**Hand-over note: regional education authority, 3D-printed teaching humanoid robot**

The authority runs 70 secondary schools and will tender for a 3D-printed humanoid that classes build, program and repair. They expect 100 robots a year. At present pupils program lamps and buzzers, and interest fades. Teachers want a small figure with head, trunk, arms and legs that pupils can make move.

What they need:

- Turn and bow the trunk, turn the head and hands, raise and bend the arms, and bend the legs, each under program control.
- Raise the arms 120° from hanging, turn the head 70° each way, and bow 25° forward.
- Carry 10 g at each hand, such as a paper flag tied on. Gripping isn't needed.
- Hold any arm pose for a minute while the teacher explains, upright or bowed.
- Move forward on its legs over a table or smooth floor, without being held. Slow is fine.
- Move without a pause for 16 minutes on a charge.
- Stand in a cupboard compartment 450 mm high, 250 mm wide and 300 mm deep.
- Weigh no more than 700 g, so that a pupil can lift it with one hand.

What it must fit:

- The schools teach on the Arduino Uno R3 board (68.6 × 53.3 mm), and the robot must run on it.
- Programs are loaded over USB-C leads, with the robot fully assembled.
- Pupils also steer it from a phone over Bluetooth.

Tender conditions:

- Any limb can be changed with a small screwdriver and side cutters.
- Parts that wear must be on sale from more than one source for five years.
- The battery comes out for charging in a locked cabinet and has a UN 38.3 transport certificate.
- One switch on the robot stops all movement.
- It is used and stored indoors, at 5 to 35 °C.

**Design reasoning**

**What the poses ask of the joints**

Mass decides the joints, so I budget 530 g, plus 10 g at each hand. The worst arm case is one held level. Upper arm, forearm, hand and load (22, 18, 5 and 10 g) act at about 35, 82, 137 and 152 mm from the shoulder, which gives 0.044 N m.

The worst trunk case is a full bow. With the arms hanging I estimate 0.12 N m at the waist. Two level arms add 2 × 0.044, so about 0.21 N m.

**Fifteen pins, so fifteen joints**

The Uno has 20 signal pins. The radio takes two, an I2C port two and the battery voltage one. That leaves 15 for servos: three in the trunk and neck, three in each arm and three in each leg.

| Choice | Option | At the brief's limits | Result |
|---|---|---|---|
| Walking | Sideways joints at hips and ankles | 19 servos for 15 pins | Out |
| | Two feet alone | The heel ends 33 mm behind the ankle; nothing stops a fall backward | Out |
| | Two feet and a rear strut | Support reaches 161 mm behind the hips | Chosen |
| Servo | Standard size, about 40 g | 15 × 40 = 600 g of the 700 g | Out |
| | 9 g class | About 140 g for the set, with one stronger unit | Chosen |
| Link to shaft | Printed spline | Teeth 0.25 mm deep, finer than a printed bead | Out |
| | Stock horn, screwed in | Two screws, 6 mm or more from the axis | Chosen |
| Servo supply | Through the Uno's regulator | 15 × 0.2 A = 3 A moving, against about 1 A | Out |
| | Own converters on a plug-on board | Two 5.8 V rails, 8 A each | Chosen |

**A shuffle on three feet**

The soles' inner edges stand 41 mm from the centre plane. Without sideways joints the robot can't bring its weight over one foot, so no foot lifts. The trunk leans back on the strut and turns over one foot, and the lighter foot slides forward. The strut is a 10.4 × 13 mm bar that slopes down at 49° to a rounded end, level with the soles.

**One joint, repeated**

A servo case of 22.8 × 12.2 mm sits in a window of 24.6 × 12.7 mm. The extra length lets the 1.1 mm lead pass. Two screws hold the ears.

The horn lies 0.25 mm clear in a pocket 3.8 mm deep (2.8 at the knees), and at 14 joints two 1.6 mm screws join it to the link. At stall each carries 0.21 / (2 × 0.006) = 17.5 N, so the torque needs no accurate printed fit. A centre screw keeps the horn on the shaft.

I count a third of stall as holding torque.

| Axis | Needed, N m | Held / stall, N m |
|---|---|---|
| Waist turn, neck, wrists | Friction and small offsets | 0.07 / 0.21 |
| Shoulder | 0.044, arm level | 0.07 / 0.21 |
| Elbow | 0.02, forearm level | 0.07 / 0.21 |
| Hip | 0.06 to 0.07 mean when walking, estimated | 0.07 / 0.21 |
| Knee | 2.7 N × 20 mm = 0.054, thigh 15° forward | 0.07 / 0.21 |
| Ankle | 0.07 with the load 26 mm from the axis | 0.07 / 0.21 |
| Waist bow | 0.12, or 0.21 with arms level | 0.12 / 0.37 |

A 9 g servo would stall in the worst bow. The waist bow therefore gets a 16 g metal-geared servo with the same ears and spline, and a one-armed horn held by two 2 mm screws. The gears are inside the servos. The servo's own shaft bearing carries each limb, with no second bearing. At the waist, a cheek on the chest runs 0.5 mm from a guide plate and limits sideways tilt.

**The controller fills the chest**

The board stands upright in a chest 88 mm wide, with its USB end up. An angled adapter stays in the socket and gives a USB-C opening behind the neck. The servo board plugs on behind, and a back panel carries battery, radio and switch. The panel is open to the left, so fingers reach the plugs once the battery is off.

**Pieces for 100 robots a year**

There are 19 different prints, many in left and right versions. Moulds for all of them don't suit 100 sets, and schools could not make spares from them. All are filament-printed.

| Piece | Material | Printing, and what it asks |
|---|---|---|
| Pelvis | PLA | Upright; horn pocket on top, support under the arch |
| Waist | PLA | On its underside; bridged cells, dense fill for the upright |
| Chest | PLA | On its front; bay and openings need no support |
| Chest plate, back panel | PLA | Flat, features upward |
| Head | PLA | Upright, fine layers; steep roof inside |
| Strut, arms, hands, thighs, shins | PLA | Lying, so bending doesn't pull layers apart |
| Feet | PLA | Sole down; five walls stiffen the post |
| Servo board | FR4 | Etched, four layers, soldered |

**Bought parts and power**

Servos, horns, screws, Uno, Bluetooth module and battery are stock items. The battery has two lithium polymer cells, 7.4 V and 0.85 Ah, with a protection board. With every servo moving, 15 × 0.2 A × 5.8 V = 17.4 W. Losses and logic bring that to about 20 W.

The rocker switch turns off the transistors that feed both servo rails. It looks upward, so a press goes into the feet.

**Leads that cross moving joints**

Leads run behind the limbs, with a loop at each joint they cross and a tie on each side of it. Knee and ankle leads of 250 mm end in sockets on the pelvis, and 200 mm extensions go on to the chest. Spare length lies in the thighs, at the pelvis and round cleats.

**Building and changing a limb**

1. Screw all horns but the waist bow's into their links, then fit strut and hip servos to the pelvis.
2. Set the waist on, build each leg aside and hang it.
3. Fill the chest, lower it between the waist's upright and guide plate and screw the bow servo's horn to its upright.
4. Hang arms and head.
5. Fit the back panel, plug in the leads and strap in the battery.

To change a limb, cut its ties, unplug its leads and undo the centre screw. For an arm, the back panel comes off first, to free the leads from their cleat.

**Check against the brief**

- **Movements:** met. Arms rise 135° (120° asked), the head turns 80° each way (70°) and the trunk bows 30° (25°).
- **10 g at each hand:** met at shoulder and elbow by calculation. It must be tied on.
- **Any arm pose for a minute:** missed. In a full bow with level arms the waist needs 57 % of stall, which it holds for seconds only. A spring between waist and chest must take at least 0.21 − 0.12 = 0.09 N m of it, and whether hips, knees and ankles hold that bow for a minute has to be worked out. Upright with level arms it needs an estimated 0.1 of the 0.12 N m that it can hold.
- **Walking:** to be tested. The hips have no reserve, and on a mat they would have to rest. If they overheat on a table, they need the 16 g servo, in seats 2.7 mm deeper.
- **16 minutes:** to be tested. 6.3 Wh / 20 W is 19 minutes to empty and an estimated 16 to the 6.6 V cut-off, with no margin. Packs lose capacity with age, so a larger one and its cradle must be drawn in.
- **Compartment:** met, at 397 mm high, about 180 wide with arms hanging and 236 deep, in 450 × 250 × 300.
- **Mass:** 530 g estimated. Denser prints could bring it to 600 g, still under 700. To be weighed.
- **Uno, Bluetooth:** both fit, the 53.3 mm board in a 55.7 mm bay. The Uno's usual servo library drives only 12 servos, so firmware for 15 and the radio must be written and tested.
- **Loading over USB-C:** met by calculation, while the phone sends nothing. The radio shares the Uno's serial pins with USB. Wired straight, its idle output would hold the receive pin high against the 1 kΩ through which the Uno passes USB data, and could block loading. A diode in its transmit line, on the servo board, lets the radio only pull the pin low. That takes at most 5 V / 1 kΩ = 5 mA and leaves about 0.3 V in the diode and 0.4 V in the radio, so 0.7 V, where the Uno reads anything under 1.5 V as low.
- **Tools:** met, with ties, plugs and cross-head screws. Spare horns must come with their holes opened to 1.3 mm.
- **Wearing parts:** servos and horns are common types; second sources and five years' sale, also of the battery, to be confirmed.
- **Battery:** removable, met. The certificate must come from its supplier.
- **Stop switch:** met for driven movement. The joints then sag, so a raised arm drops. The authority must say whether it allows that.
- **5 to 35 °C:** not yet shown. PLA softens at about 55 °C, so a hot car would harm it. A 9 g servo that holds a third of stall also heats its seat, with about 0.8 / 3 × 5.8 = 1.5 W. The seats must be measured in a room at 35 °C, and printed in a more heat-resistant plastic if they come near softening.

Weak spots remain:

- A deep crouch, thighs 60° forward, needs 2.7 N × 67 mm = 0.18 N m at the knees, so it can only be passed through.
- The servos would overheat if they stayed stalled. Each needs a resettable fuse on the servo board that opens before the case can burn a finger; its rating has to be tested against starts and long poses. The model that follows still lacks these fuses, the waist spring and the larger battery, and all three hold up its release.
- The right thumb meets the thigh in the wrist's last 20° unless the arm is moved clear, so the firmware must bend the elbow 45° first.

design.py (build123d, millimetres) builds the pieces and their assembly, and ends with product, the parts list, where each made piece names the folder of its shop programs. Its other words: bodies: what moves as one, the first standing still; joins: how the copies of a body hold; joints: a tree, each at 0 in the pose drawn; after: joints that move first; holds_by: the pair that keeps a setting, or hand, or load; flexible: thin and springy; cables: drawn only; order: each copy with the way it comes from, and how far; show: about six seconds of the product at work; yearly: how many are made in a year; spec: the ratings, loads, sizes and flows of such a product; drives: what moves each axis; tools: tool points with their payload; balances: it walks, flies, swims or balances. Part 1 of 3:

FILE: design.py
"""AppBot V4: a printed teaching humanoid with fifteen micro servos. x is the robot's left, y its back, z up."""

import math
from functools import cache

from build123d import *


# ---------------------------------------------------------------- bought parts
# 9 g micro servo. Its ears bear on z = 0, the shaft points to +z, the lead leaves at +x.
CASE_L, CASE_W = 22.8, 12.2
CASE_UP, CASE_DOWN = 6.8, 15.9  # case above and below the ears' underside
CASE_SHORT = 6.1  # shaft from the nearer end of the case
CASE_MID = CASE_SHORT - CASE_L / 2
EARS_L, EAR_T, EAR_PITCH, EAR_SLIT = 32.3, 2.5, 28, 1
EAR_HOLES = (CASE_MID - EAR_PITCH / 2, CASE_MID + EAR_PITCH / 2)
BOSS_D, BOSS_H, COVER_D, COVER_X = 11.6, 4, 5.6, -6.6  # gear covers
SPLINE_D, SPLINE_H, SPLINE_TEETH = 4.8, 3, 21
SPLINE_TOP = CASE_UP + BOSS_H + SPLINE_H
LEAD_Z, WIRE_D = -11.9, 1.1
SHAFT_BORE_L = 5.5  # the shaft's plain moulded bore, in which the centre screw cuts its thread
# The waist pitch has a metal-geared servo with the same ears and spline; its case is deeper, and its shaft is tapped M2
PITCH_DEEPER, PITCH_SCREW_L, PITCH_THREAD = 2.7, 6, 0.4
# Horns from the servo's bag; their long arms taper from root to tip, and all but the waist's are clipped to length with side cutters
HORN_HUB_D, HORN_H, HORN_CAP, HORN_ARM_T = 7.2, 3.7, 1.2, 1.5
HORN_ROOT_W, HORN_TIP_W, HORN_LONG, HORN_SHORT, HORN_CLIP = 6.9, 4, 16, 8.4, 8.6
HORN_TOP = SPLINE_TOP + HORN_CAP
HORN_SCREW_R = 6  # the holes in a horn's arms that are opened to a pilot's size
HORN_HOLES, SINGLE_HORN_HOLES = (-HORN_SCREW_R, HORN_SCREW_R), (HORN_SCREW_R, 2 * HORN_SCREW_R)
# Self-tapping screws: 2 x 7 in ears, 2 x 6 in shafts, 1.6 x 5 in horns, 2.5 x 7 in the controller, 2.5 x 20 through shield, spacer and controller
SCREW_D, SCREW_L, SHAFT_SCREW_L, BOARD_SCREW_D, BOARD_SCREW_L, SHIELD_SCREW_L = 2, 7, 6, 2.5, 7, 20
HORN_SCREW_D, HORN_SCREW_L, HORN_PILOT_D, HORN_PILOT_L = 1.6, 5, 1.3, 4
PILOT_D, PILOT_L, PILOT_POINT, BOARD_PILOT_D, BOARD_PILOT_L, CLEAR_D, BOARD_CLEAR_D, HEAD_BORE_D = 1.6, 5.1, 0.5, 2, 6.3, 2.4, 2.7, 4.6
SPACER_D = 4.5
# Cable ties 2.5 x 100, the slots that they pass, and the three loops that they are pulled to, deep and wide
TIE_W, TIE_T, TIE_HEAD, TIE_BEND, TIE_SLOT_W, TIE_SLOT_T = 2.5, 1, (3.6, 5, 4.7), 0.5, 3.5, 2
LEAD_LOOP, HANK_LOOP, BUNDLE_LOOP = (6, 3.6), (11.1, 7.4), (12.2, 11.1)
# Arduino Uno R3 standard: x along the board from its USB end, y across it, underside on z = 0
UNO_L, UNO_W, BOARD_T, PITCH = 68.58, 53.34, 1.6, 2.54
UNO_OUTLINE = [(0, 0), (66.04, 0), (66.04, 2.54), (UNO_L, 5.08), (UNO_L, 37.85), (66.04, 40.39), (66.04, 51.82), (64.52, UNO_W), (0, UNO_W)]
UNO_SCREW, SHIELD_SCREWS, UNO_SPARE_HOLE, UNO_HOLE_D = (15.24, 50.8), [(13.97, 2.54), (66.04, 35.56)], (66.04, 7.62), 3.2
UNO_ROWS = [(27.94, 2.54, 8), (50.8, 2.54, 6), (45.72, 50.8, 8), (18.8, 50.8, 10)]  # first pin and count of each socket
USB_Y, USB_SIZE, USB_OUT, USB_MOUTH = 38.1, (16.2, 12, 10.9), 6.2, (8.4, 7.8, 8.2)  # USB type B
# Angled adapter that stays in that socket and turns it to a USB-C one, which looks backward over the chest
ADAPTER_SIZE, ADAPTER_GAP, ADAPTER_LEG, ADAPTER_LEG_H, USB_C_MOUTH = (11.4, 10.5, 12.9), 0.5, 19, 7.5, (8.4, 2.6, 6.5)
JACK_Y, JACK_SIZE, JACK_OUT = 7.6, (13.3, 9, 10.9), 1.8
LUG_OUT, JACK_LUGS, USB_LUG_X = 2, [(11.5, 0, 1, 3), (5.5, 0, 1, 3), (8.5, -4.7, 3, 1)], 3.8  # under the board; each lug's place and size
SOCKET_H, PIN_W, PIN_OUT, PIN_TAIL, PIN_HOLE_D = 8.5, 0.64, 6, 3, 1  # 2.54 mm headers
CONTACT_GRIP = 0.04  # a pin spreads its socket's contact this much
CONTACT_W = PIN_W - CONTACT_GRIP
PLUG_SIZE = (7.8, 2.46, 14)  # three-contact servo plug
EXTENSION_SIZE, EXTENSION_MATE = (10.4, 4, 18), 8  # the shrouded socket of an extension lead, and how far the plug goes in
XT30_SIZE, XT30_PITCH, XT30_HOLE_D, XT30_PLUG_H = (10.2, 5.2, 9), 5, 2.7, 9
XT30_WALL, XT30_MATE, XT30_GRIP = 0.6, 5, 0.02
PACK_SIZE = (56, 14, 30)  # two lithium polymer cells
XH_SIZE, XH_PITCH = (9.8, 5.7, 7.5), 2.5  # JST XH of three poles, on the pack's balance lead
STRAP_W, STRAP_T = 12, 1
RADIO_SIZE, RADIO_HOLES = (16, 24), [(-5, -9), (5, -9)]
SWITCH_RIM, SWITCH_CUT, SWITCH_DEPTH, SWITCH_TABS, SWITCH_TAB, SWITCH_TILT = (15, 10.5, 1.5), (13.5, 8.5), 10.5, (0, 5), (0.8, 2.8, 6), 11
SWITCH_PANEL_T = 2  # what its wedges catch behind
# JST PH of two and of four poles
PH_PITCH, PH_X, PH_END, PH_SOCKET_H, PH_H, PH_WALL, PH_FLOOR, PH_KEY_END, PH_POST, PH_HOLE_D = 2, (-1.7, 2.8), 1.95, 6, 8, 0.5, 1.5, 0.5, 0.5, 0.75

# ---------------------------------------------------------------- the joint, the same fifteen times
PLAY = 0.25  # each side of a servo case
# The case goes in against the window's far end, which leaves 1.8 for its lead of 1.1 at the other, and is then centred by its screws
END_PLAY, PILOT_PITCH = 0.9, 28.2  # the screws stand at the outer ends of the ears' holes
PILOTS = (CASE_MID - PILOT_PITCH / 2, CASE_MID + PILOT_PITCH / 2)
# The lead runs over a chamfer and a short land beside the pilot, into a notch that has room for its bend
LEAD_NOTCH_W, LEAD_NOTCH_IN, LEAD_LAND, LEAD_ROOM = 4.4, 0.3, 5.8, 3.6
LEAD_IN = 0.4
LINK_GAP = 0.4  # between the gear cover and the driven link
LINK_FACE = CASE_UP + BOSS_H + LINK_GAP  # the driven link's face, from the ears
# A horn lies clear in its pocket. Two screws cut their thread through its arms and on into the link, so the torque needs no fit
POCKET_DEPTH, HORN_CLEAR, HORN_BACKING, HORN_BOSS_D = HORN_TOP - LINK_FACE, 0.25, 4.6, 4.6
SLOT_W, NOTCH_DEPTH = HORN_TIP_W + 2 * HORN_CLEAR, 2.3  # the notches in the links' edges
SLOT_L = HORN_CLIP + 0.4  # a horn slot that ends blind
WINDOW_L, WINDOW_W, WINDOW_DEPTH = CASE_L + 2 * END_PLAY, CASE_W + 2 * PLAY, CASE_DOWN + 0.3
THROUGH = 60  # a cut that runs right out of its piece
TIE_SINK = LEAD_LOOP[0] - 2 * WIRE_D + TIE_SLOT_T  # how deep the tunnel of a tie over two flat leads goes
# Waist, chest plate, head, arms, hands, thighs and strut are cored, under roofs that print without support; shins and feet are solids that the slicer fills
SKIN, RIB, CORE_TOP = 1.6, 1.4, 0.68  # walls of the cored pieces, and how far a core narrows under its bullet

# ---------------------------------------------------------------- legs
# The joints' ranges are the controller's limits. Each horn goes on with servo and joint at the middle of their travel
HIP_Z, THIGH_L, SHIN_L, ANKLE_Z = 169.2, 77.7, 55.9, 35.6
HIP_RANGE, KNEE_RANGE, ANKLE_RANGE = (-30, 60), (0, 80), (-30, 30)
# Pelvis, from the middle of the hip axis
PELVIS_W, PELVIS_D, PELVIS_TOP, PELVIS_LOW = 78, 36, 22.1, 12.2
ARCH_W, ARCH_SPRING, ARCH_TOP_W, ARCH_TOP = 58, 4.6, 33.4, 16.5
ARCH_BOSS_H = 1.8  # two bosses under the arch take the horn's screws
WALL_W, WALL_T = 62, 6  # back wall
REST_R, REST_T, REST_ANGLE, REST_STEP_ANGLE, REST_GAP = 22, 4, 31, 23, 0.3  # curved rests under the waist
# On each side the sockets of two extension leads lie one on the other, between a floor and a roof; one tie holds them in, and one their leads
HOLDER_X, HOLDER_PAD, HOLDER_LOW, SOCKET_TIE_Z, HOLDER_TIE_Z, HOLDER_SHORT = 16.4, 2, 2, 5.5, 15, 0.3
HOLDER_Y = {joint: PELVIS_D / 2 + WALL_T + HOLDER_PAD + (k + 0.5) * EXTENSION_SIZE[1] for k, joint in enumerate(("knee", "ankle"))}
SADDLE_X, SADDLE_Z, SADDLE_TOP = 27.5, -9, -3.5  # where a leg's leads are tied before their plugs
YAW_Y, YAW_RANGE = 6, (-45, 45)
# Strut, from the middle of its upper end
STRUT_AT, STRUT_ANGLE, STRUT_W, STRUT_H, STRUT_L = (26.5, 3.6), 49, 10.4, 13, 204.4
BALL_R, BALL_W, BALL_L, BALL_DROP = 14.5, 20.6, 207.8, 2.2  # the ball stands on the floor with the soles
STRUT_SCREW_AT, SOCKET_WALL, SOCKET_PLAY = {1: 8, -1: 15}, 2.5, 0.1  # a screw from each side, one behind the other
STRUT_CELLS = [(24, 106), (108, 190)]
SOCKET_OUTLINE = [(22, -10.7), (44, -10.7), (44, -1.8), (26, 18.8), (22, 18.8)]
# Thigh, from its face on the hip axis
THIGH_AT, THIGH_RX, THIGH_RY, THIGH_TOP = (-5.2, 1.2), 14, 16.3, 9.4
THIGH_TIP, THIGH_BAND, THIGH_BARREL, THIGH_CONE, THIGH_CONE_END = -12.3, -30.6, -50.5, 5.5, 0.35
THIGH_FRAME_T, THIGH_FRAME_D, THIGH_FRAME_LOW, KNEE_SEAT, KNEE_SINK = 8.8, 29.4, 11.3, -1.4, 1
THIGH_CORE_TAPER, THIGH_MOUTH, THIGH_TIE_Z = 6.5, 10.5, -34.4  # its hollow takes the spare leads of knee and ankle, through a mouth under the tie
BAND_H, BAND_DEPTH, BULLET_STEP = 0.8, 0.7, 0.2
THIGH_BAND_H, THIGH_CREASE_Y, SHIN_SEAM_Y = 1.3, -4.6, -1.7  # the seams run on round the plates' fronts as far as this; a crease rises from the thigh's
# Shin, from its face on the knee axis
SHIN_AT, SHIN_RX, SHIN_RY, SHIN_TOP, SHIN_PLATE_D = (-2.9, 2), 10.4, 11.5, 13.7, 20.8
SHIN_TIP, SHIN_BAND, SHIN_BARREL, SHIN_LOW = -8.4, -23.4, -33.3, 13.6
SHIN_RIB_Y, SHIN_RIB_LOW, SHIN_TIE_Z = (6.9, 9.1), -66, -28.5
SHIN_NOTCH_Y, SHIN_RAIL_T = -7.2, 3.6  # where the notch and the window would leave feather edges
# Foot, from its face on the ankle axis
POST_Y, POST_R, POST_TOP, POST_SLOT = 2, 8.7, 10, 12
FOOT_X, FOOT_W, FOOT_H, TOE_Y, TOE_H, RIDGE_Y, HEEL_Y = 4.9, 24.7, 11, -60.5, 0.4, -30, 21

# ---------------------------------------------------------------- waist, from its underside on the yaw axis
WAIST_TURN = -2
SLAB_R, SLAB_D, SLAB_H = 38.7, 51.2, 17.5
BLOCK_X, BLOCK_BACK, BLOCK_TOP = (-13.8, 27.4), 13, 26.9
STEP_X, STEP_TOP = -27.6, 28.1
UPRIGHT_T, UPRIGHT_D, UPRIGHT_TOP, GUSSET = 9, 13, 51.3, 2.5
GUIDE_PLATE_T, GUIDE_PLATE_Y, GUIDE_PLATE_TOP = 5.4, (-19.3, 3.6), 51
SCOOP_DEPTH, SCOOP_SKIN, SCOOP_SKIN_DEPTH = 7.6, 1.4, 5.4  # the guide plate's corner is sloped to let the chest bow fully
KEEL_SLOT_FRONT, KEEL_SLOT_LOW, DIP_Y, DIP_DEPTH = -20, 17.5, (-15.5, -5.5), 2.8
WAIST_TIE_X, WAIST_TIE_Z, TUNNEL_W, SLAB_RIB_X, SLAB_BACK_T = 12, 13.5, 9, 22.5, 6
UPRIGHT_FLOOR, UPRIGHT_SINK = 1.3, 1.7  # under the pitch servo's centre screw, and over the heads of its horn's screws
PITCH_Y, PITCH_Z = 3, 42.5
PITCH_RANGE = (-15, 30)
CHEST_X = 3.4  # the one-sided waist joint sets the chest this far to the left

# ---------------------------------------------------------------- chest, from its front face, at the height of the pitch axis
CHEST_T, CHEST_AXIS_Y = 24, 21.5
CHEST_LOW, BELLY_X, FLANK_X, SHOULDER_X = 10.2, 14.6, 29.3, 44
BELLY_Z, FLANK_Z, WING_Z, WING_SIDE_Z, VALLEY_Z, CHEST_TOP, TIP_Z = 17.8, 25.6, 40.2, 47.2, 85.4, 92.5, 93
HEX_W, HEX_SIDE, HEX_H, HEX_AT = 14.4, 6.6, 13.8, [(33.8, 51.8), (15.1, 35.4), (17.4, 57.5)]
SEAM_W, SEAM_DEPTH, SEAM_Z = 0.7, 0.4, 73.4
FRAME_X, FRAME_LOW, FRAME_TOP, FRAME_D = (-4.5, 5), -8, 12, 34  # round the pitch servo
CHEEK_T, CHEEK_GAP, KEEL_T, KEEL_LOW, KEEL_CHAMFER = 5.2, 0.5, 3.2, -17, 2
SHOULDER_Y, SHOULDER_Z, NECK_Y, NECK_Z = 15.5, 76.8, 15, 97
UNO_AT, UNO_BOSS_D, UNO_BOSS_H, BAY_W = (25.8, 8.5, 80.9), 5, 3.5, 55.7  # the controller's corner, and its bay, which leaves 1.5 under its longest lugs
BAY_TOP, JACK_BAY_X, JACK_BAY_TOP, USB_BAY, NECK_BAR_Z = 81.3, (13, 23.85), 83.2, -19, 88
LEAD_WAY_X, LEAD_WAY_FRONT = (27.8, 33.6), 13  # slots for the shoulder servos' leads
BAY_POCKETS, POCKET_WALL = [((-20, 19), (66.5, 79.5)), ((-6, 6), (20, 64.5))], 2  # in the bay's floor
POST_AT, PANEL_POST_D, TONGUE_SCREW_Z = (37.2, 86.3), 5.4, 9.2  # back panel's screws
# Under each screw's post stands a second, on which the panel rests; the spare leads of arm and neck are wound round the pair and tied to the web
HANK_Z, HANK_TIE_Y = (71.3, POST_AT[1]), 29.2
SHIELD_T, BADGE_T, TAB_T = 14.5, 9.5, 4
SHIELD_X, SHIELD_Z, BADGE_X, BADGE_Z, BADGE_POINT, COLLAR_Z = 25.8, (67, 85.2), 13.1, (41.7, 58.3), 8.9, 93
BADGE_TIP = (0.6, 33.2)  # the point is blunted to a bead's width
TAB_X, TAB_H, TAB_SCREW_X, TAB_BORE_D = 36.5, 14.5, 29.6, 4.2
# Back panel, in the chest's frame, on the frame's back face
PANEL_T, RIM_T, RIM_H, PACK_Z, PACK_PLAY, STRAP_Z = 2.4, 1.8, 6, 71.9, 0.3, 74.5
PANEL_CORNER, CUT_PLAY, SNAP_ROOM = 1.5, 0.1, 0.9
# It is a C, open to the left: with the pack off a finger reaches every plug on the shield, and no lead is threaded through it
OPENING_X, OPENING_Z = 24, (31, 68)
PANEL_OUTLINE = [(-5, -7.5), (5, -7.5), (5, 13), (-1, 18), (-1, OPENING_Z[0]), (-OPENING_X, OPENING_Z[0]), (-OPENING_X, OPENING_Z[1]), (OPENING_X, OPENING_Z[1]),
                 (OPENING_X, 54.8), (31, 54.8), (31, 62), (41, 67.5), (41, 89), (-41, 89), (-41, 83.5), (-44, 80.5), (-44, 67.5), (-31, 62), (-31, 54.8),
                 (-28.5, 52), (-28.5, 15), (-11, 15), (-5, 9.5)]
CLEAT_W, CLEAT_Z = 7.4, (-3, TONGUE_SCREW_Z)  # the waist's spare leads are wound round it, and the legs' leads tied on top
SWITCH_AT, HOUSING_H, HOUSING_WALL, RADIO_AT, RADIO_BOSS_H = (-37.4, 48, 79), 10, 2.2, (-15.5, 22.8), 3.6
BALANCE_AT = (34.5, 45.5, 63)
# Servo shield, in the controller's x and y
SHIELD_FROM, SHIELD_TO, SHIELD_SIDE, SHIELD_CORNER, SHIELD_TAB_X, SHIELD_TAB_Y = 10.1, 66, -1.35, 1, 69.9, (31.5, 39.6)
SHIELD_OUTLINE = [(SHIELD_FROM, SHIELD_SIDE), (SHIELD_TO, SHIELD_SIDE), (SHIELD_TO, SHIELD_TAB_Y[0]), (SHIELD_TAB_X, SHIELD_TAB_Y[0]), (SHIELD_TAB_X, SHIELD_TAB_Y[1]),
                  (SHIELD_TO, SHIELD_TAB_Y[1]), (SHIELD_TO, UNO_W), (SHIELD_FROM, UNO_W)]
SERVO_ROW_X, SERVOS, POWER_AT = 33.9, 15, (55, 11.5)
SWITCH_SOCKET_AT, RADIO_SOCKET_AT, PORT_AT = (21, 30), (21, 41), (21, 13)
DIODE_AT, DIODE_SIZE, DIODE_PINS = (27, 41), (1.6, 2.7, 1.1), (0.6, 3.7, 0.15)  # in the radio's transmit line

# ---------------------------------------------------------------- head, from its face on the neck axis
NECK_RANGE = (-80, 80)
COLLAR_R, COLLAR_LOW, COLLAR_SLOT, SKIRT_R = 11.9, -3.4, 12.4, 9.9
HEAD_Y, HEAD_RX, HEAD_RY, HEAD_LOW, HEAD_TOP, HEAD_FILLET = -1.5, 17.8, 20.3, 2.3, 44, 11
HEAD_EAVES = 27.5  # where the roof of its hollow begins
EYE_X, EYE_Z, EYE_W, EYE_H, EYE_DEPTH, PUPIL_R = 7.8, 29.6, 4.4, 3.6, 3.8, 1.1
NOSE_W, NOSE_Z, NOSE_H, NOSE_OUT, NOSE_RIDGE = 7, 21.5, 11, 5.6, 0.8
MOUTH_W, MOUTH_Z, MOUTH_H, MOUTH_DEPTH, MOUTH_CORNER = 22.6, 16.4, 3.4, 11, 5.5
EAR_Y, EAR_Z, EAR_RY, EAR_RZ, EAR_X = 0.8, 23.2, 3.4, 5.3, 19.4

# ---------------------------------------------------------------- arms
SHOULDER_RANGE, ELBOW_RANGE, WRIST_RANGE = (-45, 135), (0, 110), (-90, 90)
# Upper arm, from its face on the shoulder axis
ARM_BLOCK_L, ARM_BLOCK_D, ARM_BLOCK_SIDE, ARM_BLOCK_H, ARM_BLOCK_Z = 17.7, 28, 12, 23, -0.6
CAP_RX, CAP_RY, CAP_RZ = 7.2, 13.6, 10.9
ARM_X, ARM_R, ARM_TIP, ARM_BAND, ARM_BARREL = 12.7, 12.7, -5.2, -21.5, -27.8
ARM_PLATE_T, ARM_PLATE_D, ARM_PLATE_LOW, ELBOW_SEAT, UPPER_ARM_L = 8.2, 23, 17.8, 13.2, 52
ARM_TIE_Z, ARM_CORE_TAPER, CAP_CELL_L, CAP_CELL_TOP = -24.8, 7.5, 3.6, 0.68
FOREARM_T, FOREARM_D, FOREARM_TOP, FOREARM_ROUND, FOREARM_SLOT = 8.3, 20.6, 15.6, 7.8, 15.8
BOX_X, BOX_Y, BOX_HIGH, BOX_SLOPE, BOX_LOW = -8.6, (-20.4, 11.5), -22.4, 9.4, -50.4
HOOK_Y, HOOK_H, WRIST_AT = 19.5, 10.1, (-0.4, 4.7, -48.4)
BOX_LAND = 0.8  # the box's top edge is blunted
FOREARM_CELL_LOW, BOX_CELL_LOW, FOREARM_TIE_X, FOREARM_TIE_Z = -30.6, -42, 3.2, -19
# Hand, from its face on the wrist axis
CUFF_X, CUFF_D, CUFF_H = (-4.8, 10.4), 17.8, 8.4
PALM_T, PALM_Y, PALM_NARROW, PALM_WIDE, PALM_MID, PALM_LOW = 5.2, -1, 16, 34, -26, -40.5
FINGER_RX, FINGER_RY, FINGER_TIP = 2.8, 4.1, 5.5
FINGERS = [(-9.4, -55.6), (-1.6, -58.9), (6.2, -54), (12.4, -47.2)]  # across, and tip
THUMB_AT, THUMB_L, THUMB_ANGLE = (-14, -24), 13.5, 35
PALM_SKIN, PALM_CELL_TOP, FINGER_CELL_W = 1, -11.5, 3.8

LOW, HIGH = (Align.CENTER, Align.CENTER, Align.MIN), (Align.CENTER, Align.CENTER, Align.MAX)
X, Y, Z = Vector(1, 0, 0), Vector(0, 1, 0), Vector(0, 0, 1)


# ================================================================ features that the links share
def facing(at, shaft, lead):
    """The place of a servo or of a horn pocket: its z along the shaft, its x toward the case's short end."""
    return Plane(origin=at, x_dir=lead, z_dir=shaft).location


def block(x, y, z, mode=Mode.ADD):
    """A box between two values on each axis."""
    with Locations((sum(x) / 2, sum(y) / 2, sum(z) / 2)):
        Box(abs(x[1] - x[0]), abs(y[1] - y[0]), abs(z[1] - z[0]), mode=mode)


def both(half):
    return (-half, half)


def mirrored(piece):
    with BuildPart() as other:
        add(mirror(piece, about=Plane.YZ, mode=Mode.PRIVATE))
    return other.part


@cache
def servo_seat(depth=WINDOW_DEPTH):
    """The window for a micro servo's case, with its lead-in, the notch that its lead passes through, and the two pilot holes."""
    with BuildPart() as seat:
        with BuildSketch():
            with Locations((CASE_MID, 0)):
                Rectangle(WINDOW_L, WINDOW_W)
        extrude(amount=-depth)
        with BuildSketch():
            with Locations((CASE_MID, 0)):
                Rectangle(WINDOW_L, WINDOW_W + 2 * LEAD_IN)
        with BuildSketch(Plane.XY.offset(-LEAD_IN)):
            with Locations((CASE_MID, 0)):
                Rectangle(WINDOW_L, WINDOW_W)
        loft(ruled=True)
        land = CASE_SHORT + END_PLAY
        with BuildSketch(Plane.XZ):
            Polygon((0, 0), (land + LEAD_NOTCH_IN, 0), (land, -LEAD_NOTCH_IN), (land, -LEAD_LAND), (CASE_SHORT + LEAD_ROOM, -LEAD_LAND),
                    (CASE_SHORT + LEAD_ROOM, -depth), (0, -depth), align=None)
        extrude(amount=LEAD_NOTCH_W / 2, both=True)
        with Locations(*[(x, 0, 0) for x in PILOTS]):
            Cylinder(PILOT_D / 2, PILOT_L - PILOT_POINT, align=HIGH)
            with Locations((0, 0, PILOT_POINT - PILOT_L)):
                Cone(PILOT_D / 2 - PILOT_POINT, PILOT_D / 2, PILOT_POINT, align=HIGH)
    return seat.part


def long_arms(back, ahead, clear=0):
    """The corners of a horn's tapered arms, from so far behind its axis to so far ahead."""
    half = lambda r: (HORN_ROOT_W - (HORN_ROOT_W - HORN_TIP_W) * abs(r) / (HORN_LONG - HORN_TIP_W / 2)) / 2 + clear
    flank = [(r, -half(r)) for r in sorted({-back, 0, ahead})]
    return flank + [(r, -y) for r, y in reversed(flank)]


@cache
def horn_pocket(back, ahead, across, bore=THROUGH):
    """The pocket of a clipped horn, with a slot along its long arms and one across if it has short arms, the pilots of its two screws,
    and the way to the centre screw, whose head bears on the horn."""
    hub = HORN_HUB_D / 2 + HORN_CLEAR
    with BuildPart() as pocket:
        with BuildSketch():
            Polygon(*long_arms(SLOT_L, SLOT_L, HORN_CLEAR), align=None)
            Circle(hub)
            with Locations(((ahead - back) / 2, 0)):
                Rectangle(back + ahead, SLOT_W)
            if across:
                Rectangle(SLOT_W, 2 * across)
        extrude(amount=POCKET_DEPTH)
        Cone(hub + LEAD_IN, hub, LEAD_IN, align=LOW)
        Cylinder(HEAD_BORE_D / 2, POCKET_DEPTH + bore, align=LOW)
        with Locations(*[(r, 0, POCKET_DEPTH) for r in HORN_HOLES]):
            Cylinder(HORN_PILOT_D / 2, HORN_PILOT_L - PILOT_POINT, align=LOW)
            with Locations((0, 0, HORN_PILOT_L - PILOT_POINT)):
                Cone(HORN_PILOT_D / 2, HORN_PILOT_D / 2 - PILOT_POINT, PILOT_POINT, align=LOW)
    return pocket.part


@cache
def band(loop, thick, wide):
    """A band round a tie's loop: what it holds runs along z, and its head would be on +x."""
    deep, across = loop
    with BuildPart() as ring:
        with BuildSketch():
            with Locations((-deep / 2, 0)):
                RectangleRounded(deep + 2 * thick, across + 2 * thick, TIE_BEND + thick)
                RectangleRounded(deep, across, TIE_BEND, mode=Mode.SUBTRACT)
        extrude(amount=wide / 2, both=True)
    return ring.part


def tie_way(loop):
    """The curved tunnel that leads a cable tie under a bar of its piece."""
    return band(loop, TIE_SLOT_T, TIE_SLOT_W)


@cache
def bullet(rx, ry, height):
    """A paraboloid that stands on an ellipse."""
    with BuildPart() as dome:
        with BuildSketch(Plane.XZ):
            with BuildLine():
                Bezier((rx, 0), (rx / 2, height), (0, height))
                Polyline((0, height), (0, 0), (rx, 0))
            make_face()
        revolve(axis=Axis.Z, revolution_arc=360)
        if ry != rx:
            scale(by=(1, ry / rx, 1))
    return dome.part


@cache
def barrel(rx, ry, height, rise, seam=BAND_H):
    """The round middle of a limb, standing on z = 0: a barrel, a seam, and a bullet that rises above them."""
    with BuildPart() as body:
        with BuildSketch():
            Ellipse(rx, ry)
        extrude(amount=height - seam)
        with BuildSketch():
            Ellipse(rx - BAND_DEPTH, ry - BAND_DEPTH)
        extrude(amount=height)
        with Locations((0, 0, height)):
            add(bullet(rx - BULLET_STEP, ry - BULLET_STEP, rise))
    return body.part


@cache
def egg(rx, ry, rz):
    """An ellipsoid, turned about x."""
    with BuildPart() as body:
        with BuildSketch():
            Ellipse(rx, ry)
            Rectangle(2 * rx, ry, align=(Align.CENTER, Align.MIN), mode=Mode.INTERSECT)
        revolve(axis=Axis.X)
        if rz != ry:
            scale(by=(1, 1, rz / ry))
    return body.part


@cache
def core(rx, ry, straight, taper):
    """The hollow of a barrel and its bullet: eight-sided to print without support, flat behind the tie's tunnel."""
    corners, wall = [math.radians(45 * k + 22.5) for k in range(8)], RIB + BAND_DEPTH
    with BuildPart() as hollow:
        for z, size in ((SKIN, 1), (straight, 1), (straight + taper, CORE_TOP)):
            with BuildSketch(Plane.XY.offset(z)):
                Polygon(*[(size * (rx - wall) * math.cos(a), size * (ry - wall) * math.sin(a)) for a in corners], align=None)
        loft(ruled=True)
        block(both(rx), (ry - TIE_SINK - RIB, ry), (0, straight + taper), Mode.SUBTRACT)
    return hollow.part


def front_seam(at, rx, ry, top, height, to):
    """A barrel's seam, carried round its front as far as y = to."""
    with BuildPart() as seam:
        with BuildSketch(Plane(origin=(*at, top))):
            Rectangle(THROUGH, THROUGH)
            Ellipse(rx - BAND_DEPTH, ry - BAND_DEPTH, mode=Mode.SUBTRACT)
            with Locations((0, to - at[1])):
                Rectangle(THROUGH, THROUGH, align=(Align.CENTER, Align.MIN), mode=Mode.SUBTRACT)
        extrude(amount=-height)
    return seam.part


def swept_corner(depth, low, angles):
    """What the square end of a link, depth wide and low under its axis, sweeps between two angles."""
    with BuildSketch(Plane.YZ) as swept:
        for angle in angles:
            with Locations(Rot(0, 0, angle)):
                with Locations((0, -low)):
                    Rectangle(2 * THROUGH, THROUGH, align=(Align.CENTER, Align.MIN))
        Circle(math.hypot(depth / 2, low), mode=Mode.INTERSECT)
    return swept.sketch


# ================================================================ where the servos sit in their links
HIP_SEAT = facing((PELVIS_W / 2, 0, 0), X, -Z)
KNEE_SEAT_AT = facing((KNEE_SEAT, 0, -THIGH_L), X, -Z)
ANKLE_SEAT = facing((0, 0, -SHIN_L), -X, -Z)
YAW_SEAT = facing((0, 0, 0), -Z, Y)
PITCH_SEAT = facing((FRAME_X[0], CHEST_AXIS_Y, 0), -X, Y)
UPRIGHT_SEAT = facing((CHEST_X + FRAME_X[0] - LINK_FACE, PITCH_Y, PITCH_Z), -X, -Z)
NECK_SEAT = facing((0, NECK_Y, NECK_Z), Z, Y)
SHOULDER_SEAT = facing((SHOULDER_X, SHOULDER_Y, SHOULDER_Z), X, Z)
ELBOW_SEAT_AT = facing((ELBOW_SEAT, 0, -UPPER_ARM_L), X, -Z)
WRIST_SEAT = facing(WRIST_AT, -Z, Y)
STRUT_SEAT = Pos(0, *STRUT_AT) * Rot(-STRUT_ANGLE, 0, 0)
UNO_SEAT = facing(UNO_AT, Y, -Z)
SHIELD_SEAT = UNO_SEAT * Pos(0, 0, BOARD_T + SOCKET_H + PITCH)
RADIO_SEAT = Pos(RADIO_AT[0], FRAME_D + PANEL_T + RADIO_BOSS_H, RADIO_AT[1]) * Rot(0, -90, 0)
PANEL_SCREWS = [(POST_AT[0], POST_AT[1]), (-POST_AT[0], POST_AT[1]), (0, TONGUE_SCREW_Z)]
UNO_PINS = [(x + k * PITCH, y) for x, y, count in UNO_ROWS for k in range(count)]
SERVO_COLUMNS = [UNO_W / 2 + (k - (SERVOS - 1) / 2) * PITCH for k in range(SERVOS)]
SERVO_PINS = [(SERVO_ROW_X + row * PITCH, y) for y in SERVO_COLUMNS for row in (-1, 0, 1)]
POWER_PINS = [(POWER_AT[0] + side * XT30_PITCH / 2, POWER_AT[1]) for side in (-1, 1)]
SWITCH_PINS = [(SWITCH_SOCKET_AT[0], SWITCH_SOCKET_AT[1] + y) for y in both(PH_PITCH / 2)]
USB_AT = (UNO_SEAT * Pos(-USB_OUT, USB_Y, BOARD_T + USB_SIZE[2] / 2)).position
# Where the ties sit, on the left: each place is on top of the flat leads that lie stacked under the tie's head
SHIN_TIE = facing((SHIN_AT[0], SHIN_AT[1] + SHIN_RY + WIRE_D, SHIN_TIE_Z), Z, Y)
THIGH_TIE = facing((THIGH_AT[0], THIGH_AT[1] + THIGH_RY + 2 * WIRE_D, THIGH_TIE_Z), Z, Y)
SADDLE_TIE = facing((SADDLE_X, PELVIS_D / 2 + WALL_T + HOLDER_PAD + 3 * WIRE_D, SADDLE_Z), -X, Y)
SOCKET_TIE = facing((HOLDER_X, HOLDER_Y["ankle"] + EXTENSION_SIZE[1] / 2, SOCKET_TIE_Z), Z, Y)
HOLDER_TIE = SOCKET_TIE * Pos(2 * WIRE_D, 0, HOLDER_TIE_Z - SOCKET_TIE_Z)
WAIST_TIE = facing((WAIST_TIE_X, SLAB_D / 2 + 3 * WIRE_D, WAIST_TIE_Z), Z, Y)
CLEAT_TIE = facing((0, FRAME_D + PANEL_T + TIE_SLOT_T + BUNDLE_LOOP[0], sum(CLEAT_Z) / 2), Z, Y)
HANK_TIE = facing((POST_AT[0] - HANK_LOOP[0] / 2, HANK_TIE_Y, sum(HANK_Z) / 2), Z, -X)
ARM_TIE = facing((ARM_X, ARM_R + 2 * WIRE_D, ARM_TIE_Z), Z, Y)
FOREARM_TIE = facing((FOREARM_TIE_X, FOREARM_D / 2 + WIRE_D, FOREARM_TIE_Z), Z, Y)


def other_side(place):
    """The same seat on the robot's right."""
    plane = Plane(place)
    flip = lambda v: Vector(-v.X, v.Y, v.Z)
    return facing(flip(plane.origin), flip(plane.z_dir), flip(plane.x_dir))


# ================================================================ printed pieces
@cache
def make_pelvis():
    back = PELVIS_D / 2 + WALL_T
    with BuildPart() as pelvis:
        with BuildSketch(Plane.XZ):
            Polygon((0, PELVIS_TOP), (0, ARCH_TOP), (ARCH_TOP_W / 2, ARCH_TOP), (ARCH_W / 2, ARCH_SPRING), (ARCH_W / 2, -PELVIS_LOW),
                    (PELVIS_W / 2, -PELVIS_LOW), (PELVIS_W / 2, PELVIS_TOP), align=None)
            mirror(about=Plane.YZ)
        extrude(amount=PELVIS_D / 2, both=True)
        block(both(WALL_W / 2), (PELVIS_D / 2, back), (-PELVIS_LOW, PELVIS_TOP))
        # rests for the waist; their front ends step down under the servo's ear
        for angle, height in ((REST_ANGLE, LINK_FACE - EAR_T - 2 * REST_GAP), (REST_STEP_ANGLE, LINK_FACE - REST_GAP)):
            with BuildSketch(Plane(origin=(0, YAW_Y, PELVIS_TOP))):
                Circle(REST_R)
                Circle(REST_R - REST_T, mode=Mode.SUBTRACT)
                Polygon((0, 0), (THROUGH, -THROUGH * math.tan(math.radians(angle))), (THROUGH, THROUGH * math.tan(math.radians(REST_ANGLE))), align=None, mode=Mode.INTERSECT)
                mirror(about=Plane.YZ)
            extrude(amount=height)
        # socket for the strut
        with BuildSketch(Plane.YZ):
            Polygon(*SOCKET_OUTLINE, align=None)
        extrude(amount=STRUT_W / 2 + SOCKET_WALL, both=True)
        with Locations(STRUT_SEAT):
            block(both(STRUT_W / 2 + SOCKET_PLAY), (0, THROUGH), both(STRUT_H / 2 + SOCKET_PLAY), Mode.SUBTRACT)
            with Locations(*[facing((0, y, 0), X * side, Y) for side, y in STRUT_SCREW_AT.items()]):
                Cylinder(CLEAR_D / 2, STRUT_W / 2 + SOCKET_WALL, align=LOW, mode=Mode.SUBTRACT)
        # holders: the roof takes the push of a plug and the floor's ledges its pull; the walls end short, so the tie bears on the sockets
        wide, pad = BUNDLE_LOOP[1] / 2, back + HOLDER_PAD
        for side in (1, -1):
            block((side * (STRUT_W / 2 + SOCKET_WALL), side * (HOLDER_X + wide + SKIN)), (back, pad + 2 * EXTENSION_SIZE[1] - HOLDER_SHORT), (HOLDER_LOW - SKIN, PELVIS_TOP))
            block((side * (2 * SADDLE_X - WALL_W / 2), side * WALL_W / 2), (back, pad), (-PELVIS_LOW, SADDLE_TOP))
            with Locations((side * HOLDER_X, pad, HOLDER_LOW)):
                block(both(wide), (0, THROUGH), (0, EXTENSION_SIZE[2] + 2 * PLAY), Mode.SUBTRACT)
                block(both(PLUG_SIZE[0] / 2 + PLAY), (0, THROUGH), (-SKIN, 0), Mode.SUBTRACT)
                block(both(LEAD_NOTCH_W / 2), (0, THROUGH), (0, PELVIS_TOP), Mode.SUBTRACT)
        for seat, loop in ((SOCKET_TIE, BUNDLE_LOOP), (HOLDER_TIE, BUNDLE_LOOP), (SADDLE_TIE, LEAD_LOOP)):
            with Locations(seat, other_side(seat)):
                add(tie_way(loop), mode=Mode.SUBTRACT)
        with Locations(HIP_SEAT, other_side(HIP_SEAT)):
            add(servo_seat(), mode=Mode.SUBTRACT)
        with Locations(*[(0, YAW_Y + r, ARCH_TOP) for r in HORN_HOLES]):
            Cylinder(HORN_BOSS_D / 2, ARCH_BOSS_H, align=HIGH)
        with Locations(facing((0, YAW_Y, PELVIS_TOP), -Z, Y)):
            add(horn_pocket(SLOT_L, SLOT_L, SLOT_L, HORN_BACKING), mode=Mode.SUBTRACT)
    return pelvis.part


@cache
def make_strut():
    with BuildPart() as strut:
        block(both(STRUT_W / 2), (0, STRUT_L), both(STRUT_H / 2))
        chamfer(strut.faces().sort_by(Axis.Y)[0].edges(), 2 * LEAD_IN)
        with Locations((0, BALL_L, -BALL_DROP)):
            add(egg(BALL_W / 2, BALL_R, BALL_R))
        with Locations(*[(0, y, 0) for y in STRUT_SCREW_AT.values()]):
            Cylinder(PILOT_D / 2, STRUT_W, rotation=(0, 90, 0), mode=Mode.SUBTRACT)
        for y in STRUT_CELLS:
            block(both(STRUT_W / 2 - RIB), y, both(STRUT_H / 2 - SKIN), Mode.SUBTRACT)
    return strut.part


@cache
def make_left_thigh():
    x, y = THIGH_AT
    with BuildPart() as thigh:
        with Locations((x, y, THIGH_BARREL)):
            add(barrel(THIGH_RX, THIGH_RY, THIGH_BAND - THIGH_BARREL, THIGH_TIP - THIGH_BAND, THIGH_BAND_H))
        # the bullet's inner side is relieved where the pelvis passes in the hip's full range
        with Locations((-LINK_FACE + LINK_GAP, 0, 0)):
            add(extrude(swept_corner(PELVIS_D + 2 * LINK_GAP, PELVIS_LOW + LINK_GAP, HIP_RANGE), amount=-THIGH_RX, dir=X, mode=Mode.PRIVATE), mode=Mode.SUBTRACT)
        with BuildSketch(Plane(origin=(x, y, THIGH_BARREL))):
            Ellipse(THIGH_RX, THIGH_RY)
        with BuildSketch(Plane(origin=(x, y, THIGH_BARREL - THIGH_CONE))):
            Ellipse(THIGH_RX * THIGH_CONE_END, THIGH_RY * THIGH_CONE_END)
        loft()
        # hip plate: the outer part of the barrel, carried up, its two edges blunted to two beads
        with BuildSketch(Plane.XY.offset(THIGH_TOP)):
            with Locations(THIGH_AT):
                Ellipse(THIGH_RX, THIGH_RY)
            with Locations((0, y)):
                Rectangle(THROUGH, THIGH_FRAME_D, align=(Align.MIN, Align.CENTER), mode=Mode.INTERSECT)
        extrude(amount=THIGH_BAND - THIGH_BAND_H - THIGH_TOP)
        add(front_seam(THIGH_AT, THIGH_RX, THIGH_RY, THIGH_BAND, THIGH_BAND_H, THIGH_CREASE_Y), mode=Mode.SUBTRACT)
        crease = x + THIGH_RX * math.sqrt(1 - ((THIGH_CREASE_Y - y) / THIGH_RY) ** 2)
        block((crease - SEAM_W, THROUGH), (THIGH_CREASE_Y - SEAM_W, THIGH_CREASE_Y), (THIGH_BAND, THIGH_TOP), Mode.SUBTRACT)
        block((KNEE_SEAT - THIGH_FRAME_T, KNEE_SEAT), (y - THIGH_FRAME_D / 2, y + THIGH_FRAME_D / 2), (-THIGH_L - THIGH_FRAME_LOW, THIGH_BARREL))
        with Locations(facing((0, 0, 0), X, -Z)):
            add(horn_pocket(THROUGH, SLOT_L, SLOT_L), mode=Mode.SUBTRACT)
        block((0, NOTCH_DEPTH), (-THROUGH, 0), both(SLOT_W / 2), Mode.SUBTRACT)
        with Locations(KNEE_SEAT_AT):
            add(servo_seat(), mode=Mode.SUBTRACT)
        with Locations((x, y, THIGH_BARREL)):
            add(core(THIGH_RX, THIGH_RY, THIGH_BAND - THIGH_BARREL, THIGH_CORE_TAPER), mode=Mode.SUBTRACT)
            block(both(THIGH_MOUTH / 2), (0, THIGH_RY), (SKIN, SKIN + THIGH_MOUTH), Mode.SUBTRACT)
        with Locations(THIGH_TIE):
            add(tie_way(LEAD_LOOP), mode=Mode.SUBTRACT)
    return thigh.part


@cache
def make_right_thigh():
    return mirrored(make_left_thigh())


@cache
def make_left_shin():
    x, y = SHIN_AT
    ear_r = math.hypot(CASE_MID + EARS_L / 2, CASE_W / 2)
    with BuildPart() as shin:
        with Locations((x, y, SHIN_BARREL)):
            add(barrel(SHIN_RX, SHIN_RY, SHIN_BAND - SHIN_BARREL, SHIN_TIP - SHIN_BAND))
        # the bullet is relieved for the knee servo's case and ear
        for radius, height in ((CASE_SHORT * math.sqrt(2), CASE_UP + BOSS_H), (ear_r, EAR_T)):
            with Locations(facing((height + LINK_GAP - LINK_FACE - KNEE_SINK, 0, 0), -X, -Z)):
                Cylinder(radius + LINK_GAP, THROUGH, align=LOW, mode=Mode.SUBTRACT)
        with BuildSketch(Plane.XY.offset(SHIN_TOP)):
            with Locations(SHIN_AT):
                Ellipse(SHIN_RX, SHIN_RY)
            with Locations((0, y)):
                Rectangle(THROUGH, SHIN_PLATE_D, align=(Align.MIN, Align.CENTER), mode=Mode.INTERSECT)
        extrude(amount=-SHIN_TOP - SHIN_L - SHIN_LOW)
        add(front_seam(SHIN_AT, SHIN_RX, SHIN_RY, SHIN_BAND, BAND_H, SHIN_SEAM_Y), mode=Mode.SUBTRACT)
        # a rib behind the ankle servo stiffens the rails beside its window
        block((-EAR_T, 0), SHIN_RIB_Y, (SHIN_RIB_LOW, SHIN_BARREL))
        # a two-armed horn leaves the plate its whole thickness behind the hub
        with Locations(facing((-KNEE_SINK, 0, 0), X, -Z)):
            add(horn_pocket(THROUGH, SLOT_L, 0), mode=Mode.SUBTRACT)
        block((0, NOTCH_DEPTH), (-THROUGH, 0), both(SLOT_W / 2), Mode.SUBTRACT)
        with Locations(ANKLE_SEAT):
            add(servo_seat(), mode=Mode.SUBTRACT)
        # feather edges are blunted
        block((0, THROUGH), (-THROUGH, SHIN_NOTCH_Y), both(SLOT_W / 2), Mode.SUBTRACT)
        block((SHIN_RAIL_T, THROUGH), (-SHIN_RY, 0), [-SHIN_L - CASE_MID + z for z in both(WINDOW_L / 2)], Mode.SUBTRACT)
        with Locations(SHIN_TIE):
            add(tie_way(LEAD_LOOP), mode=Mode.SUBTRACT)
    return shin.part


@cache
def make_right_shin():
    return mirrored(make_left_shin())


@cache
def make_left_foot():
    with BuildPart() as foot:
        with BuildSketch(Plane(origin=(FOOT_X, 0, -ANKLE_Z), x_dir=Y, z_dir=X)):
            Polygon((TOE_Y, 0), (HEEL_Y, 0), (HEEL_Y, FOOT_H), (RIDGE_Y, FOOT_H), (TOE_Y, TOE_H), align=None)
        extrude(amount=FOOT_W / 2, both=True)
        with Locations((FOOT_X, HEEL_Y, -ANKLE_Z)):
            Cylinder(FOOT_W / 2, FOOT_H, align=LOW)
        with BuildSketch(Plane(origin=(0, POST_Y, -ANKLE_Z))):
            Circle(POST_R)
            Rectangle(THROUGH, THROUGH, align=(Align.MAX, Align.CENTER), mode=Mode.INTERSECT)
        extrude(amount=ANKLE_Z + POST_TOP)
        with Locations(facing((0, 0, 0), -X, -Z)):
            add(horn_pocket(THROUGH, POST_SLOT, 0), mode=Mode.SUBTRACT)
        block((-NOTCH_DEPTH, 0), (-THROUGH, 0), both(SLOT_W / 2), Mode.SUBTRACT)
    return foot.part


@cache
def make_right_foot():
    return mirrored(make_left_foot())

@cache
def make_waist():
    face = UPRIGHT_SEAT.position.X
    upright_y = (PITCH_Y - UPRIGHT_D / 2, PITCH_Y + UPRIGHT_D / 2)
    plate_x = (BLOCK_X[1] - GUIDE_PLATE_T, BLOCK_X[1])
    with BuildPart() as waist:
        with BuildSketch():
            Circle(SLAB_R)
            Rectangle(2 * SLAB_R + 1, SLAB_D, mode=Mode.INTERSECT)
        extrude(amount=SLAB_H)
        block(BLOCK_X, (-SLAB_D / 2, BLOCK_BACK), (SLAB_H, BLOCK_TOP))
        block((STEP_X, BLOCK_X[0]), (upright_y[0], BLOCK_BACK), (SLAB_H, STEP_TOP))
        block((face - UPRIGHT_T, face), upright_y, (SLAB_H, UPRIGHT_TOP))
        with BuildSketch(Plane(origin=(face, PITCH_Y, BLOCK_TOP), x_dir=X, z_dir=-Y)):
            Polygon((0, 0), (GUSSET, 0), (0, GUSSET), align=None)
        extrude(amount=UPRIGHT_D / 2, both=True)
        block(plate_x, GUIDE_PLATE_Y, (BLOCK_TOP, GUIDE_PLATE_TOP))
        # the controller's corner dips past the plate in a full bow
        for depth, to in ((SCOOP_DEPTH, plate_x[1] - SCOOP_SKIN), (SCOOP_SKIN_DEPTH, plate_x[1])):
            with BuildSketch(Plane(origin=(plate_x[0], GUIDE_PLATE_Y[0], GUIDE_PLATE_TOP), x_dir=Y, z_dir=X)):
                Polygon((0, 0), (0, -depth), (depth / math.tan(math.radians(PITCH_RANGE[1])), 0), align=None)
            extrude(amount=to - plate_x[0], dir=X, mode=Mode.SUBTRACT)
        # a one-armed horn slides in from above; the centre screw draws it to the floor, and two screws cut through upright and arm from outside
        hub, mouth = HORN_HUB_D / 2 + HORN_CLEAR, PITCH_Z - UPRIGHT_TOP
        with BuildSketch(Plane(UPRIGHT_SEAT)):
            Polygon(*long_arms(0, HORN_LONG + LEAD_IN, HORN_CLEAR), align=None)
            Polygon((mouth, -hub - LEAD_IN), (0, -hub), (0, hub), (mouth, hub + LEAD_IN), align=None)
            Circle(hub)
        extrude(amount=POCKET_DEPTH, mode=Mode.SUBTRACT)
        with Locations(UPRIGHT_SEAT * Pos(0, 0, UPRIGHT_T)):
            CounterBoreHole(CLEAR_D / 2, HEAD_BORE_D / 2, UPRIGHT_T - POCKET_DEPTH - UPRIGHT_FLOOR, UPRIGHT_T)
            with Locations(*[(r, 0) for r in SINGLE_HORN_HOLES]):
                CounterBoreHole(PILOT_D / 2, TAB_BORE_D / 2, UPRIGHT_SINK, UPRIGHT_T - POCKET_DEPTH)
        block((face - NOTCH_DEPTH, face), (upright_y[0], PITCH_Y), [PITCH_Z + z for z in both(SLOT_W / 2)], Mode.SUBTRACT)
        block((CHEST_X - KEEL_T / 2 - LINK_GAP, CHEST_X + KEEL_T / 2 + LINK_GAP), (KEEL_SLOT_FRONT, BLOCK_BACK), (KEEL_SLOT_LOW, BLOCK_TOP), Mode.SUBTRACT)
        # the chest's frame and cheek dip into the block in a full bow
        block((CHEST_X + FRAME_X[0] - LINK_GAP, plate_x[0]), DIP_Y, (BLOCK_TOP - DIP_DEPTH, BLOCK_TOP), Mode.SUBTRACT)
        with Locations(YAW_SEAT):
            add(servo_seat(), mode=Mode.SUBTRACT)
            # a straight tunnel that passes the lead's plug
            block((0, THROUGH), both(TUNNEL_W / 2), (-WINDOW_DEPTH, -LEAD_LAND), Mode.SUBTRACT)
        with Locations(WAIST_TIE, other_side(WAIST_TIE)):
            add(tie_way(LEAD_LOOP), mode=Mode.SUBTRACT)
        # two cells in each end of the slab
        with BuildSketch(Plane.XY.offset(SKIN)):
            Circle(SLAB_R - SKIN)
            with Locations((0, (SKIN - SLAB_BACK_T) / 2)):
                Rectangle(2 * SLAB_R, SLAB_D - SLAB_BACK_T - SKIN, mode=Mode.INTERSECT)
            Rectangle(WINDOW_W + 2 * (LEAD_IN + SKIN), SLAB_D, mode=Mode.SUBTRACT)
            with Locations(*[(x, 0) for x in both(SLAB_RIB_X)]):
                Rectangle(RIB, SLAB_D, mode=Mode.SUBTRACT)
        extrude(amount=SLAB_H - 2 * SKIN, mode=Mode.SUBTRACT)
    return waist.part


@cache
def make_chest():
    front = Plane(origin=(0, 0, 0), x_dir=X, z_dir=-Y)
    floor = UNO_AT[1] - UNO_BOSS_H
    cheek = BLOCK_X[1] - GUIDE_PLATE_T - CHEEK_GAP - CHEST_X
    bar_y = NECK_Y + CASE_SHORT + END_PLAY
    with BuildPart() as chest:
        with BuildSketch(front):
            Polygon((0, CHEST_LOW), (BELLY_X, CHEST_LOW), (BELLY_X, BELLY_Z), (FLANK_X, FLANK_Z), (FLANK_X, WING_Z), (SHOULDER_X, WING_SIDE_Z),
                    (SHOULDER_X, TIP_Z), (FLANK_X, VALLEY_Z), (BELLY_X, CHEST_TOP), (0, CHEST_TOP), align=None)
            with Locations(*HEX_AT):
                Polygon((0, -HEX_H / 2), (HEX_W / 2, -HEX_SIDE / 2), (HEX_W / 2, HEX_SIDE / 2), (0, HEX_H / 2), (-HEX_W / 2, HEX_SIDE / 2), (-HEX_W / 2, -HEX_SIDE / 2),
                        align=None, mode=Mode.SUBTRACT)
            mirror(about=Plane.YZ)
        extrude(amount=-CHEST_T)
        # bay for the controller and its jack, and a close way for the USB adapter, which takes the push of a cable off the socket
        block(both(BAY_W / 2), (floor, CHEST_T), (FRAME_TOP, BAY_TOP), Mode.SUBTRACT)
        block((-BELLY_X, FRAME_X[0]), (SHIELD_SEAT.position.Y - LEAD_IN, CHEST_T), (CHEST_LOW, FRAME_TOP), Mode.SUBTRACT)  # for the shield's tab
        block(JACK_BAY_X, (floor, CHEST_T), (BAY_TOP, JACK_BAY_TOP), Mode.SUBTRACT)
        block((USB_BAY, WINDOW_W / 2), (floor, CHEST_T), (BAY_TOP, NECK_BAR_Z), Mode.SUBTRACT)
        block((USB_BAY, 0), [USB_AT.Y + y for y in both(ADAPTER_SIZE[1] / 2 + PLAY)], (BAY_TOP, CHEST_TOP), Mode.SUBTRACT)
        for x, z in BAY_POCKETS:
            block(x, (POCKET_WALL, floor), z, Mode.SUBTRACT)
        with Locations(*[UNO_SEAT * Pos(*at) for at in (UNO_SCREW, *SHIELD_SCREWS)]):
            Cylinder(UNO_BOSS_D / 2, UNO_BOSS_H, align=HIGH)
            Cylinder(BOARD_PILOT_D / 2, BOARD_PILOT_L, align=HIGH, mode=Mode.SUBTRACT)
        block(both(WINDOW_W / 2), (bar_y, NECK_Y + CASE_MID + EARS_L / 2 + 1), (NECK_BAR_Z, NECK_Z))
        # frame of the pitch servo, its keel, and the cheek that runs beside the waist's guide plate
        block(FRAME_X, (0, FRAME_D), (FRAME_LOW, FRAME_TOP))
        block(both(KEEL_T / 2), (0, FRAME_D), (KEEL_LOW, FRAME_LOW))
        chamfer(chest.edges().filter_by(Axis.X).group_by(Axis.Z)[0].sort_by(Axis.Y)[0], KEEL_CHAMFER)
        block((cheek - CHEEK_T, cheek), (0, CHEST_T), (FRAME_LOW, FRAME_TOP))
        with Locations(NECK_SEAT, SHOULDER_SEAT, other_side(SHOULDER_SEAT)):
            add(servo_seat(), mode=Mode.SUBTRACT)
        with Locations(PITCH_SEAT):
            add(servo_seat(WINDOW_DEPTH + PITCH_DEEPER), mode=Mode.SUBTRACT)
        # posts for the panel, in pairs with a web, which are the cleats for spare lead
        with Locations(*[facing((x, FRAME_D, z), Y, X) for x in both(POST_AT[0]) for z in HANK_Z]):
            Cylinder(PANEL_POST_D / 2, FRAME_D - CHEST_T, align=HIGH)
        with Locations(*[(x, 0, 0) for x in both(POST_AT[0])]):
            block(both(SKIN / 2), (CHEST_T, HANK_TIE_Y + HANK_LOOP[1] / 2), HANK_Z)
        with Locations(HANK_TIE, other_side(HANK_TIE)):
            add(tie_way(HANK_LOOP), mode=Mode.SUBTRACT)
        with Locations(*[facing((x, FRAME_D, z), Y, X) for x, z in PANEL_SCREWS]):
            Cylinder(PILOT_D / 2, PILOT_L + 0.5, align=HIGH, mode=Mode.SUBTRACT)
        # ways for the shoulder servos' leads
        for side in (1, -1):
            block([side * x for x in LEAD_WAY_X], (LEAD_WAY_FRONT, CHEST_T), (SHOULDER_Z, TIP_Z), Mode.SUBTRACT)
        with Locations(*[facing((x, 0, SHOULDER_Z), Y, X) for x in both(TAB_SCREW_X)]):
            Cylinder(PILOT_D / 2, PILOT_L, align=LOW, mode=Mode.SUBTRACT)
        # seams between the hexagons that the chest is built from
        seams = [((-FLANK_X, FLANK_Z), (FLANK_X, FLANK_Z)), ((FRAME_X[0], FRAME_TOP), (FRAME_X[1], FRAME_TOP))]
        seams += [((x, CHEST_LOW), (x, FRAME_TOP)) for x in (*FRAME_X, cheek - CHEEK_T)] + [((cheek - CHEEK_T, FRAME_TOP), (BELLY_X, FRAME_TOP))]
        for side in (1, -1):
            seams += [((0, FLANK_Z), (side * BELLY_X, BELLY_Z)), ((side * FLANK_X, WING_Z), (side * FLANK_X, HEX_AT[0][1])), ((side * TAB_X, SEAM_Z), (side * SHOULDER_X, SEAM_Z))]
        with BuildSketch(front):
            for a, b in seams:
                with Locations(Location(((a[0] + b[0]) / 2, (a[1] + b[1]) / 2), math.degrees(math.atan2(b[1] - a[1], b[0] - a[0])))):
                    Rectangle(math.dist(a, b) + SEAM_W, SEAM_W)
        extrude(amount=-SEAM_DEPTH, mode=Mode.SUBTRACT)
    return chest.part


@cache
def make_chest_plate():
    front = Plane(origin=(0, 0, 0), x_dir=X, z_dir=-Y)
    with BuildPart() as plate:
        with BuildSketch(front) as shield:
            Polygon((0, BADGE_Z[1] + BADGE_POINT), (BADGE_X, BADGE_Z[1]), (SHIELD_X, SHIELD_Z[0]), (SHIELD_X, SHIELD_Z[1]), (BADGE_X, COLLAR_Z), (BADGE_X, NECK_Z), (0, NECK_Z), align=None)
            mirror(about=Plane.YZ)
        extrude(amount=SHIELD_T)
        with BuildSketch(front) as badge:
            Polygon((0, BADGE_TIP[1]), BADGE_TIP, (BADGE_X, BADGE_Z[0]), (BADGE_X, BADGE_Z[1]), (0, BADGE_Z[1] + BADGE_POINT), align=None)
            mirror(about=Plane.YZ)
        extrude(amount=BADGE_T)
        block(both(TAB_X), (-TAB_T, 0), (SHOULDER_Z - TAB_H / 2, SHOULDER_Z + TAB_H / 2))
        with Locations(*[facing((x, -TAB_T, SHOULDER_Z), -Y, X) for x in both(TAB_SCREW_X)]):
            CounterBoreHole(CLEAR_D / 2, TAB_BORE_D / 2, TAB_T - EAR_T, TAB_T)
        with Locations(NECK_SEAT):
            add(servo_seat(), mode=Mode.SUBTRACT)
        # cored from behind between ribs, and solid round the neck servo
        for outline, thickness in ((shield, SHIELD_T), (badge, BADGE_T)):
            with BuildSketch(front):
                add(outline.sketch_local)
                offset(amount=-SKIN, kind=Kind.INTERSECTION)
                with Locations(*[(x, NECK_Z) for x in (0, *both(BADGE_X))]):
                    Rectangle(RIB, 2 * NECK_Z, mode=Mode.SUBTRACT)
                with Locations((0, NECK_Z)):
                    Rectangle(WINDOW_W + 2 * SKIN, 2 * (WINDOW_DEPTH + SKIN), mode=Mode.SUBTRACT)
                    Rectangle(2 * SHIELD_X, 2 * (NECK_Z - CHEST_TOP + SKIN), mode=Mode.SUBTRACT)
            extrude(amount=thickness - SKIN, mode=Mode.SUBTRACT)
    return plate.part
